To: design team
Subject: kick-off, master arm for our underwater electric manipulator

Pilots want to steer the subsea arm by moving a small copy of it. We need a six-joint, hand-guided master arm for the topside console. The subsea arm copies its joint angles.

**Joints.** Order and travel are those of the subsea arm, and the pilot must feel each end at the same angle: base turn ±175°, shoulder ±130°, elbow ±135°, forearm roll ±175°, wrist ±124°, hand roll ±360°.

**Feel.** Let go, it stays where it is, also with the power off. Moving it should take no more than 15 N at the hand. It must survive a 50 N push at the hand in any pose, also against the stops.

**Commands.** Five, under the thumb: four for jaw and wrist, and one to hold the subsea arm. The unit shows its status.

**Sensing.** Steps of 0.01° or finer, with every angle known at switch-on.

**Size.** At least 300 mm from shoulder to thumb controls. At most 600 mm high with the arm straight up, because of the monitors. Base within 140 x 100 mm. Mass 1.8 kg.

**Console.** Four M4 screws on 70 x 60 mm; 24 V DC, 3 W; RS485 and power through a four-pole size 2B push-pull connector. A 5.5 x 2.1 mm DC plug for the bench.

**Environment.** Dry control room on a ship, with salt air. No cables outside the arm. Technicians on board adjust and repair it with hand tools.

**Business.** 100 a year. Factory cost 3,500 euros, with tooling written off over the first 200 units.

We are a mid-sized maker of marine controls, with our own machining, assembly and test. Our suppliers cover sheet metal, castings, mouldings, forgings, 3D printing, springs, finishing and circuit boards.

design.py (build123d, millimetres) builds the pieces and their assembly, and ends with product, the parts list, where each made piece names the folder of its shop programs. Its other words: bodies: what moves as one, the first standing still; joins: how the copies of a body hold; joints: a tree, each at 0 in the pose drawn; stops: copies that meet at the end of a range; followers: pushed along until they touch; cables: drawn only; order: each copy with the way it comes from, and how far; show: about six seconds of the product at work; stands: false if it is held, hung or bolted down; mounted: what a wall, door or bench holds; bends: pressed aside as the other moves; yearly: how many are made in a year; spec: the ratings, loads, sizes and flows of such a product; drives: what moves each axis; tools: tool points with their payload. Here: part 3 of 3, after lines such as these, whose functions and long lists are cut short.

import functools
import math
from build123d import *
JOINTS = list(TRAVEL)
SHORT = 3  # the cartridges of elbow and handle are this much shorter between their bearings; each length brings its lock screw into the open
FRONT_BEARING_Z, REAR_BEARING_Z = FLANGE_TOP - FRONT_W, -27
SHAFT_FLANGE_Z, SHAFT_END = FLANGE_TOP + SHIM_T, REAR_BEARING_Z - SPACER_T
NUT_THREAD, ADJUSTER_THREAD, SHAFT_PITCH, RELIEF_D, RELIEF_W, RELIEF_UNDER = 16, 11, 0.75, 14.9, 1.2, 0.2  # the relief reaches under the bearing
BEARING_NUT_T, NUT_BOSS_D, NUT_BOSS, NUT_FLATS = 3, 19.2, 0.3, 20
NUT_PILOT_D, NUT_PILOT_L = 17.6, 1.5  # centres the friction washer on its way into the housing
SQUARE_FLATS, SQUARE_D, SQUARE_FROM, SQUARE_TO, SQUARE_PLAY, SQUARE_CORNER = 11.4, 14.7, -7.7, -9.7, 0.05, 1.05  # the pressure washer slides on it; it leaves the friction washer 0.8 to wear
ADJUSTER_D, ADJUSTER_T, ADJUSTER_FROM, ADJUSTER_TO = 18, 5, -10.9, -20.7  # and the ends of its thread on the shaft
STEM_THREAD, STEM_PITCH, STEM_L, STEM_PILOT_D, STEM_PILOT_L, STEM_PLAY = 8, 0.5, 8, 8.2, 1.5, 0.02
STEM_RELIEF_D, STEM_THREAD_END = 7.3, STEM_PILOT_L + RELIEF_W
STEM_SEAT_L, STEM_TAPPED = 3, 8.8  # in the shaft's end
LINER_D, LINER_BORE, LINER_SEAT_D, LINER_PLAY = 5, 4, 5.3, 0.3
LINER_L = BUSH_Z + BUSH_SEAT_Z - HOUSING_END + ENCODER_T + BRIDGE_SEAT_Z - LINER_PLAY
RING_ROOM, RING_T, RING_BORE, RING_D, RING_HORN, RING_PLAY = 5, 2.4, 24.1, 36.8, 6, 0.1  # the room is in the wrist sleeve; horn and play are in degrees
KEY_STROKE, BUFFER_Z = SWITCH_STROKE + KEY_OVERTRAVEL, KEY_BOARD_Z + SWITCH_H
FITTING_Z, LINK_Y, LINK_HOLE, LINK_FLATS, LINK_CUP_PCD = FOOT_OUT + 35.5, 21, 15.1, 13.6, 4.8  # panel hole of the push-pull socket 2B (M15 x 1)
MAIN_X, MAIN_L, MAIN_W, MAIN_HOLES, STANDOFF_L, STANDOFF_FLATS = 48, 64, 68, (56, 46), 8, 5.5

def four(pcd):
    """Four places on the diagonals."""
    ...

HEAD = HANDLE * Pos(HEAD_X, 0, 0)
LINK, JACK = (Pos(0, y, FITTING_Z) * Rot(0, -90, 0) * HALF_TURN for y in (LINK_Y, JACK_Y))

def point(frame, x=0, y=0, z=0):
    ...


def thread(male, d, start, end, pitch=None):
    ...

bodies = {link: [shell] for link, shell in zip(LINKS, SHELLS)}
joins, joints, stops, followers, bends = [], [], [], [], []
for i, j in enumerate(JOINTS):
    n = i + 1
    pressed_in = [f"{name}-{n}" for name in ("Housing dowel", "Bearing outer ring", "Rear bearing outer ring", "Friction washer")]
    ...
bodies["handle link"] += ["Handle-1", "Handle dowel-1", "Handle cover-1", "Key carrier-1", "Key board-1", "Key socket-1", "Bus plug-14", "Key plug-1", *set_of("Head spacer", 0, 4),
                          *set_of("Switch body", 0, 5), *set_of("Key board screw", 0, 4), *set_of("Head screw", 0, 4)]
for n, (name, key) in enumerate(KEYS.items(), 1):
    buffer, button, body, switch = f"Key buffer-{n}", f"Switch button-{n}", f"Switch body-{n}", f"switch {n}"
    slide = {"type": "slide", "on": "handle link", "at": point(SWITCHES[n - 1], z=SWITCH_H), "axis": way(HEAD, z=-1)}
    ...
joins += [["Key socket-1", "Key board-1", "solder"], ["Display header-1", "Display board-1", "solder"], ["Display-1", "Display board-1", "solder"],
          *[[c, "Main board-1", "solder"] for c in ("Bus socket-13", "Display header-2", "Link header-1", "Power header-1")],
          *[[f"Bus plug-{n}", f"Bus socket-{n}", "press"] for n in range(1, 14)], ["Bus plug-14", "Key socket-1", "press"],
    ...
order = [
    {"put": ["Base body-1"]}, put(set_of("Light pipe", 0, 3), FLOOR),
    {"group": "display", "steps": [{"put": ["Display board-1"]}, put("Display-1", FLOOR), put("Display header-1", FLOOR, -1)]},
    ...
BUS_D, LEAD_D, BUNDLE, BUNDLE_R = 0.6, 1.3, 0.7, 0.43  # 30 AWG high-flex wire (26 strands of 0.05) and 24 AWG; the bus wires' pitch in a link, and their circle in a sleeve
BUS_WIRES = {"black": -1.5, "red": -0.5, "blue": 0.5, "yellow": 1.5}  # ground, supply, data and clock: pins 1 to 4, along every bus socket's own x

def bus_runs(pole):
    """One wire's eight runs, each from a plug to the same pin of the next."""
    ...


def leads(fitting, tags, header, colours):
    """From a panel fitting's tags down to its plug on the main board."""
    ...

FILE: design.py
# Supply: 16 to 24 V, 0.2 A, from the link socket (4 x 24 AWG with RS485) or the jack (2 x 24 AWG), through a diode each and one 0.5 A fuse.
# Rails on the main board: 5 V, 1 A from the step-down converter, which bears the surge suppressor's 42 V; of that, 0.4 A for the arm's bus;
# 5 V isolated, 0.2 A, for the RS485 transceiver; 3.3 V, 0.2 A from the regulator, for the controller and the display board.
# The arm's bus (ground, 5 V, data, clock) runs from a level shifter on the main board to the six encoder boards in turn and on to the key board; a 3.3 V branch with 5-pole plugs feeds the display board.
# The handle's encoder reads one turn of its two. The controller counts the turns and stores the count; it starts in hold, and sends the handle's roll as the change since the hold was released.
# There is no motor, powered brake or fan. The centre key holds the subsea arm, whose emergency stop is in its own supply.
cables = [*leads(LINK, sorted([(x, y, -21) for x, y in four(LINK_CUP_PCD)], key=lambda tag: -tag[1]), "link", ("red", "black", "white", "green")),
          *leads(JACK, [(x, 0, -16) for x in (2, -2)], "jack", ("red", "black")),
          *[{"d": BUS_D, "finish": f"{colour} plastic", "through": run} for colour, pole in BUS_WIRES.items() for run in bus_runs(pole)]]

ALUMINIUM, BLACK = "aluminium 6061-T6", "black anodised"


def made(folder, material=ALUMINIUM, finish=BLACK, **more):
    return {"folder": folder, "material": material, "finish": finish, **more}


def bought(name, material, finish, grams, **more):
    return {"bought": name, "material": material, "finish": finish, "grams": grams, **more}


def sunk_m2(length, grams):
    return bought(f"countersunk screw ISO 7046 M2 x {length}, cross recess, A2", "stainless steel 304", "stainless steel", grams, threads=[thread(True, 2, -1.2, -length)])


def made_shaft(folder, short):
    return made(folder, "stainless steel 316", "stainless steel", threads=[
        thread(True, NUT_THREAD, FRONT_BEARING_Z + RELIEF_UNDER - RELIEF_W, SQUARE_FROM, SHAFT_PITCH), thread(True, ADJUSTER_THREAD, ADJUSTER_FROM, ADJUSTER_TO + short, SHAFT_PITCH),
        thread(False, STEM_THREAD, SHAFT_END + short + STEM_SEAT_L, SHAFT_END + short + STEM_TAPPED, STEM_PITCH)])


def liner(length):
    return bought(f"PTFE tube {LINER_D} x {LINER_BORE}, cut to {length:.0f}", "PTFE", "white plastic", round(0.0155 * length, 2))


# A ship's salt air gets in at the seams, so the dowels and screws in the stainless shafts are stainless too. The screws' thread locker keeps them from galling.
DOWEL = bought("hardened stainless dowel pin ISO 8734 C1, 2.5 m6 x 6", "stainless steel 420", "stainless steel", 0.23)
CAP_SCREW_A4 = {"bought": "ISO4762 M2.5x6 A4-80", "material": "stainless steel 316", "finish": "stainless steel"}
SWITCH = "long-travel tactile switch 6.5 x 6 x 5, surface mount, 1.3 of travel, 3.5 N"
LINK_SOCKET = "push-pull panel socket size 2B, 4 poles, M15 x 1, 24 V 5 A"
POWER_JACK = "DC barrel socket, panel 5.5 x 2.1, M8 x 0.75, 24 V 2 A"

# A hand's full force on the handle, and what it puts on each joint's stop at the longest lever
HAND_FORCE = 50
STOP_TORQUE = {"base": 17, "shoulder": 17, "elbow": 12, "forearm": 7.5, "wrist": 6.5, "handle": 2.5}

product = {
    "name": "Six-axis master arm for an underwater electric manipulator",
    "yearly": 100,
    "pieces": {
        "Base body": made("base_body"),
        "Bottom plate": made("bottom_plate"),
        "Column": made("column"),
        "Upper arm": made("upper_arm"),
        "Elbow": made("elbow"),
        "Wrist bend": made("wrist_bend"),
        "Bend cover": made("bend_cover"),
        "Wrist sleeve": made("wrist_sleeve"),
        "Handle": made("handle"),
        "Handle cover": made("handle_cover"),
        "Head spacer": made("head_spacer", finish="aluminium"),
        "Sector key": made("sector_key", "resin", "black plastic"),
        "Centre key": made("centre_key", "resin", "black plastic"),
        "Key buffer": made("key_buffer", "rubber NBR", "black rubber"),
        "Key carrier": made("key_carrier", "PA12", "grey plastic"),
        "Joint housing": made("joint_housing"),
        "Short housing": made("short_housing"),
        "Joint shaft": made_shaft("joint_shaft", 0),
        "Elbow shaft": made_shaft("elbow_shaft", SHORT),
        "Handle shaft": made_shaft("handle_shaft", SHORT),
        "Bearing spacer": made("bearing_spacer", "stainless steel 420", "stainless steel"),
        "Bearing nut": made("bearing_nut", "stainless steel 303", "stainless steel", threads=[thread(False, NUT_THREAD, -NUT_PILOT_L, BEARING_NUT_T, SHAFT_PITCH)]),
        "Friction washer": made("friction_washer", "acetal (POM)", "white plastic"),
        "Pressure washer": made("pressure_washer", "stainless steel 303", "stainless steel"),
        "Adjusting nut": made("adjusting_nut", "brass C360", "brass", threads=[thread(False, ADJUSTER_THREAD, 0, -ADJUSTER_T, SHAFT_PITCH)]),
        "Magnet carrier": made("magnet_carrier", "stainless steel 303", "stainless steel", threads=[thread(True, STEM_THREAD, STEM_L, STEM_THREAD_END, STEM_PITCH)]),
        "Stop ring": made("stop_ring", "phosphor bronze", "bronze"),
        "Cable bridge": made("cable_bridge"),
        "Cable bush": made("cable_bush", "PA12", "grey plastic"),
        "Encoder board": made("encoder_board", "FR4", "green plastic"),
        "Key board": made("key_board", "FR4", "green plastic"),
        "Display board": made("display_board", "FR4", "green plastic"),
        "Main board": made("main_board", "FR4", "green plastic"),
        "Bearing outer ring": {"bought": "BEARING 6803"},
        "Bearing inner ring": {"bought": "BEARING 6803"},
        "Rear bearing outer ring": {"bought": "BEARING 6900"},
        "Rear bearing inner ring": {"bought": "BEARING 6900"},
        "Seam shim": bought("shim ring 17 x 20 x 0.4, stainless", "stainless steel 304", "stainless steel", 0.26),
        "Stiff disc spring": bought("disc spring DIN 2093 B, 22.5 x 11.2 x 0.8, 710 N", "spring steel 51CrV4", "phosphated, dark grey", 1.88, flexible=True),
        "Disc spring": bought("disc spring DIN 2093 C, 22.5 x 11.2 x 0.6, 425 N", "spring steel 51CrV4", "phosphated, dark grey", 1.41, flexible=True),
        "Wave washer": bought("wave spring washer 12 x 18 x 0.2, for 12 mm shaft, 25 N", "spring steel", "bright steel", 0.22, flexible=True),
        "Spring shim": bought("shim ring DIN 988, 12 x 18 x 1", "spring steel", "bright steel", 1.1),
        "Key plug": {"bought": "ISO10642 M3x6"},
        "Lock screw": bought("set screw with brass tip M3 x 4, socket 1.5", "steel, 45H", "blackened steel", 0.14, threads=[thread(True, 3, 0.7, 4)]),
        "Ring magnet": bought("nonius encoder ring 18 x 6 x 1.5, axial, 16 and 15 pole pairs, bonded ferrite", "ferrite magnet", "dark grey plastic", 1.2),
        "Dowel": DOWEL,
        "Housing dowel": DOWEL,
        "Handle dowel": DOWEL,
        "Cover screw": sunk_m2(5, 0.14),
        "Housing screw": sunk_m2(8, 0.2),
        "Sleeve screw": sunk_m2(25, 0.55),
        "Head screw": sunk_m2(25, 0.55),
        "Web screw": CAP_SCREW_A4,
        "Display screw": CAP_SCREW_A4,
        "Encoder screw": {"bought": "ISO4762 M1.6x6"},
        "Main board screw": {"bought": "ISO4762 M3x5"},
        "Standoff screw": {"bought": "ISO10642 M3x8"},
        "Plate screw": {"bought": "ISO10642 M3x10"},
        "Key board screw": {"bought": "TAPPING 2.2x6.5"},
        "Standoff": bought("hexagon standoff M3 x 8, female-female, 5.5 across flats, brass", "brass", "brass", 1.41, threads=[thread(False, 3, 0, STANDOFF_L)]),
        "Bore liner": liner(LINER_L),
        "Elbow liner": liner(LINER_L - SHORT),
        "Handle liner": liner(LINER_L - SHORT + RING_ROOM),
        "Wire sleeve": bought("silicone cable sleeve 3 x 1.5, cut to 6", "silicone", "black rubber", 0.04),
        "Cable tie": bought("lacing tape 2.2 x 0.35, polyester, 220 N, cut to 100", "PET", "white plastic", 0.05, flexible=True),
        "Foot": {"bought": "FOOT 10x3"},
        "Switch body": bought(SWITCH, "pa6", "black plastic", 0.25),
        "Switch button": bought(SWITCH, "pom", "grey plastic", 0.025),
        "Display": bought("LED display, 2 digits of 7 segments, 0.28 in, common anode, 2 V 5 mA", "epoxy", "light grey plastic", 1.2),
        "Light pipe": bought("light pipe, plain rod 2 x 7", "PC", "clear", 0.03),
        "Link socket": bought(LINK_SOCKET, "brass", "satin chrome", 14, threads=[thread(True, 15, 0, -12, 1)]),
        "Link insert": bought(LINK_SOCKET, "PEEK", "#b79c80 plastic", 2.5),
        "Link nut": bought("panel nut M15 x 1, 17 across flats", "brass", "nickel", 1.7, threads=[thread(False, 15, 0, 2.7, 1)]),
        "Jack body": bought(POWER_JACK, "PBT", "black plastic", 1, threads=[thread(True, 8, 0, -9, 0.75)]),
        "Jack contacts": bought(POWER_JACK, "brass", "gold", 1.2),
        "Jack nut": bought("panel nut M8 x 0.75, 10 across flats", "brass", "nickel", 0.6, threads=[thread(False, 8, 0, 2, 0.75)]),
        "Bus socket": bought("JST SH socket BM04B-SRSS-TB, 4 poles, 50 V 1 A", "PA9T", "#e8e0c8 plastic", 0.1),
        "Key socket": bought("JST SH socket SM04B-SRSS-TB, side entry, 4 poles, 50 V 1 A", "PA9T", "#e8e0c8 plastic", 0.1),
        "Bus plug": bought("JST SH plug SHR-04V-S, 4 poles, 50 V 1 A", "PBT", "white plastic", 0.05),
        "Display header": bought("JST SH socket BM05B-SRSS-TB, 5 poles, 50 V 1 A", "PA9T", "#e8e0c8 plastic", 0.12),
        "Display plug": bought("JST SH plug SHR-05V-S, 5 poles, 50 V 1 A", "PBT", "white plastic", 0.06),
        "Link header": bought("JST PH socket B4B-PH-K, 4 poles, 100 V 2 A", "PA66", "white plastic", 0.3),
        "Link plug": bought("JST PH plug PHR-4, 4 poles, 100 V 2 A", "PA66", "white plastic", 0.2),
        "Power header": bought("JST PH socket B2B-PH-K, 2 poles, 100 V 2 A", "PA66", "white plastic", 0.15),
        "Power plug": bought("JST PH plug PHR-2, 2 poles, 100 V 2 A", "PA66", "white plastic", 0.1),
    },
    "bodies": bodies,
    "joins": joins,
    "joints": joints,
    "stops": stops,
    "followers": followers,
    "bends": bends,
    "tools": [{"on": "Handle-1", "at": point(HEAD), "payload_kg": 0}],
    "order": order,
    "drives": [],  # the operator's hand moves every axis
    "cables": cables,
    "show": [{"move": {"shoulder": -135, "elbow": -55, "wrist": -45}, "seconds": 1.5},
             {"move": {"base": 70, "forearm": -50, "handle": 90}, "seconds": 1.2},
             {"move": {"key ahead": KEY_STROKE}, "seconds": 0.3},
             {"move": {"shoulder": -90, "elbow": -30, "wrist": 0, "forearm": 40, "handle": -150, "key ahead": 0}, "seconds": 1.4},
             {"move": {"key hold": KEY_STROKE}, "seconds": 0.3},
             {"move": {**dict.fromkeys(JOINTS, 0), "key hold": 0}, "seconds": 1.5}],
    "stands": False,
    "mounted": ["Bottom plate-1"],  # screwed to the console by its four M4 holes
    "spec": {"grams": 1800, "volts": 24, "watts": 3,
             "loads": [{"on": "Handle-1", "newtons": HAND_FORCE, "way": [0, 0, -1], "at": point(HEAD)},
                       *[{"joint": j, "newton_metres": torque} for j, torque in STOP_TORQUE.items()]]},
}
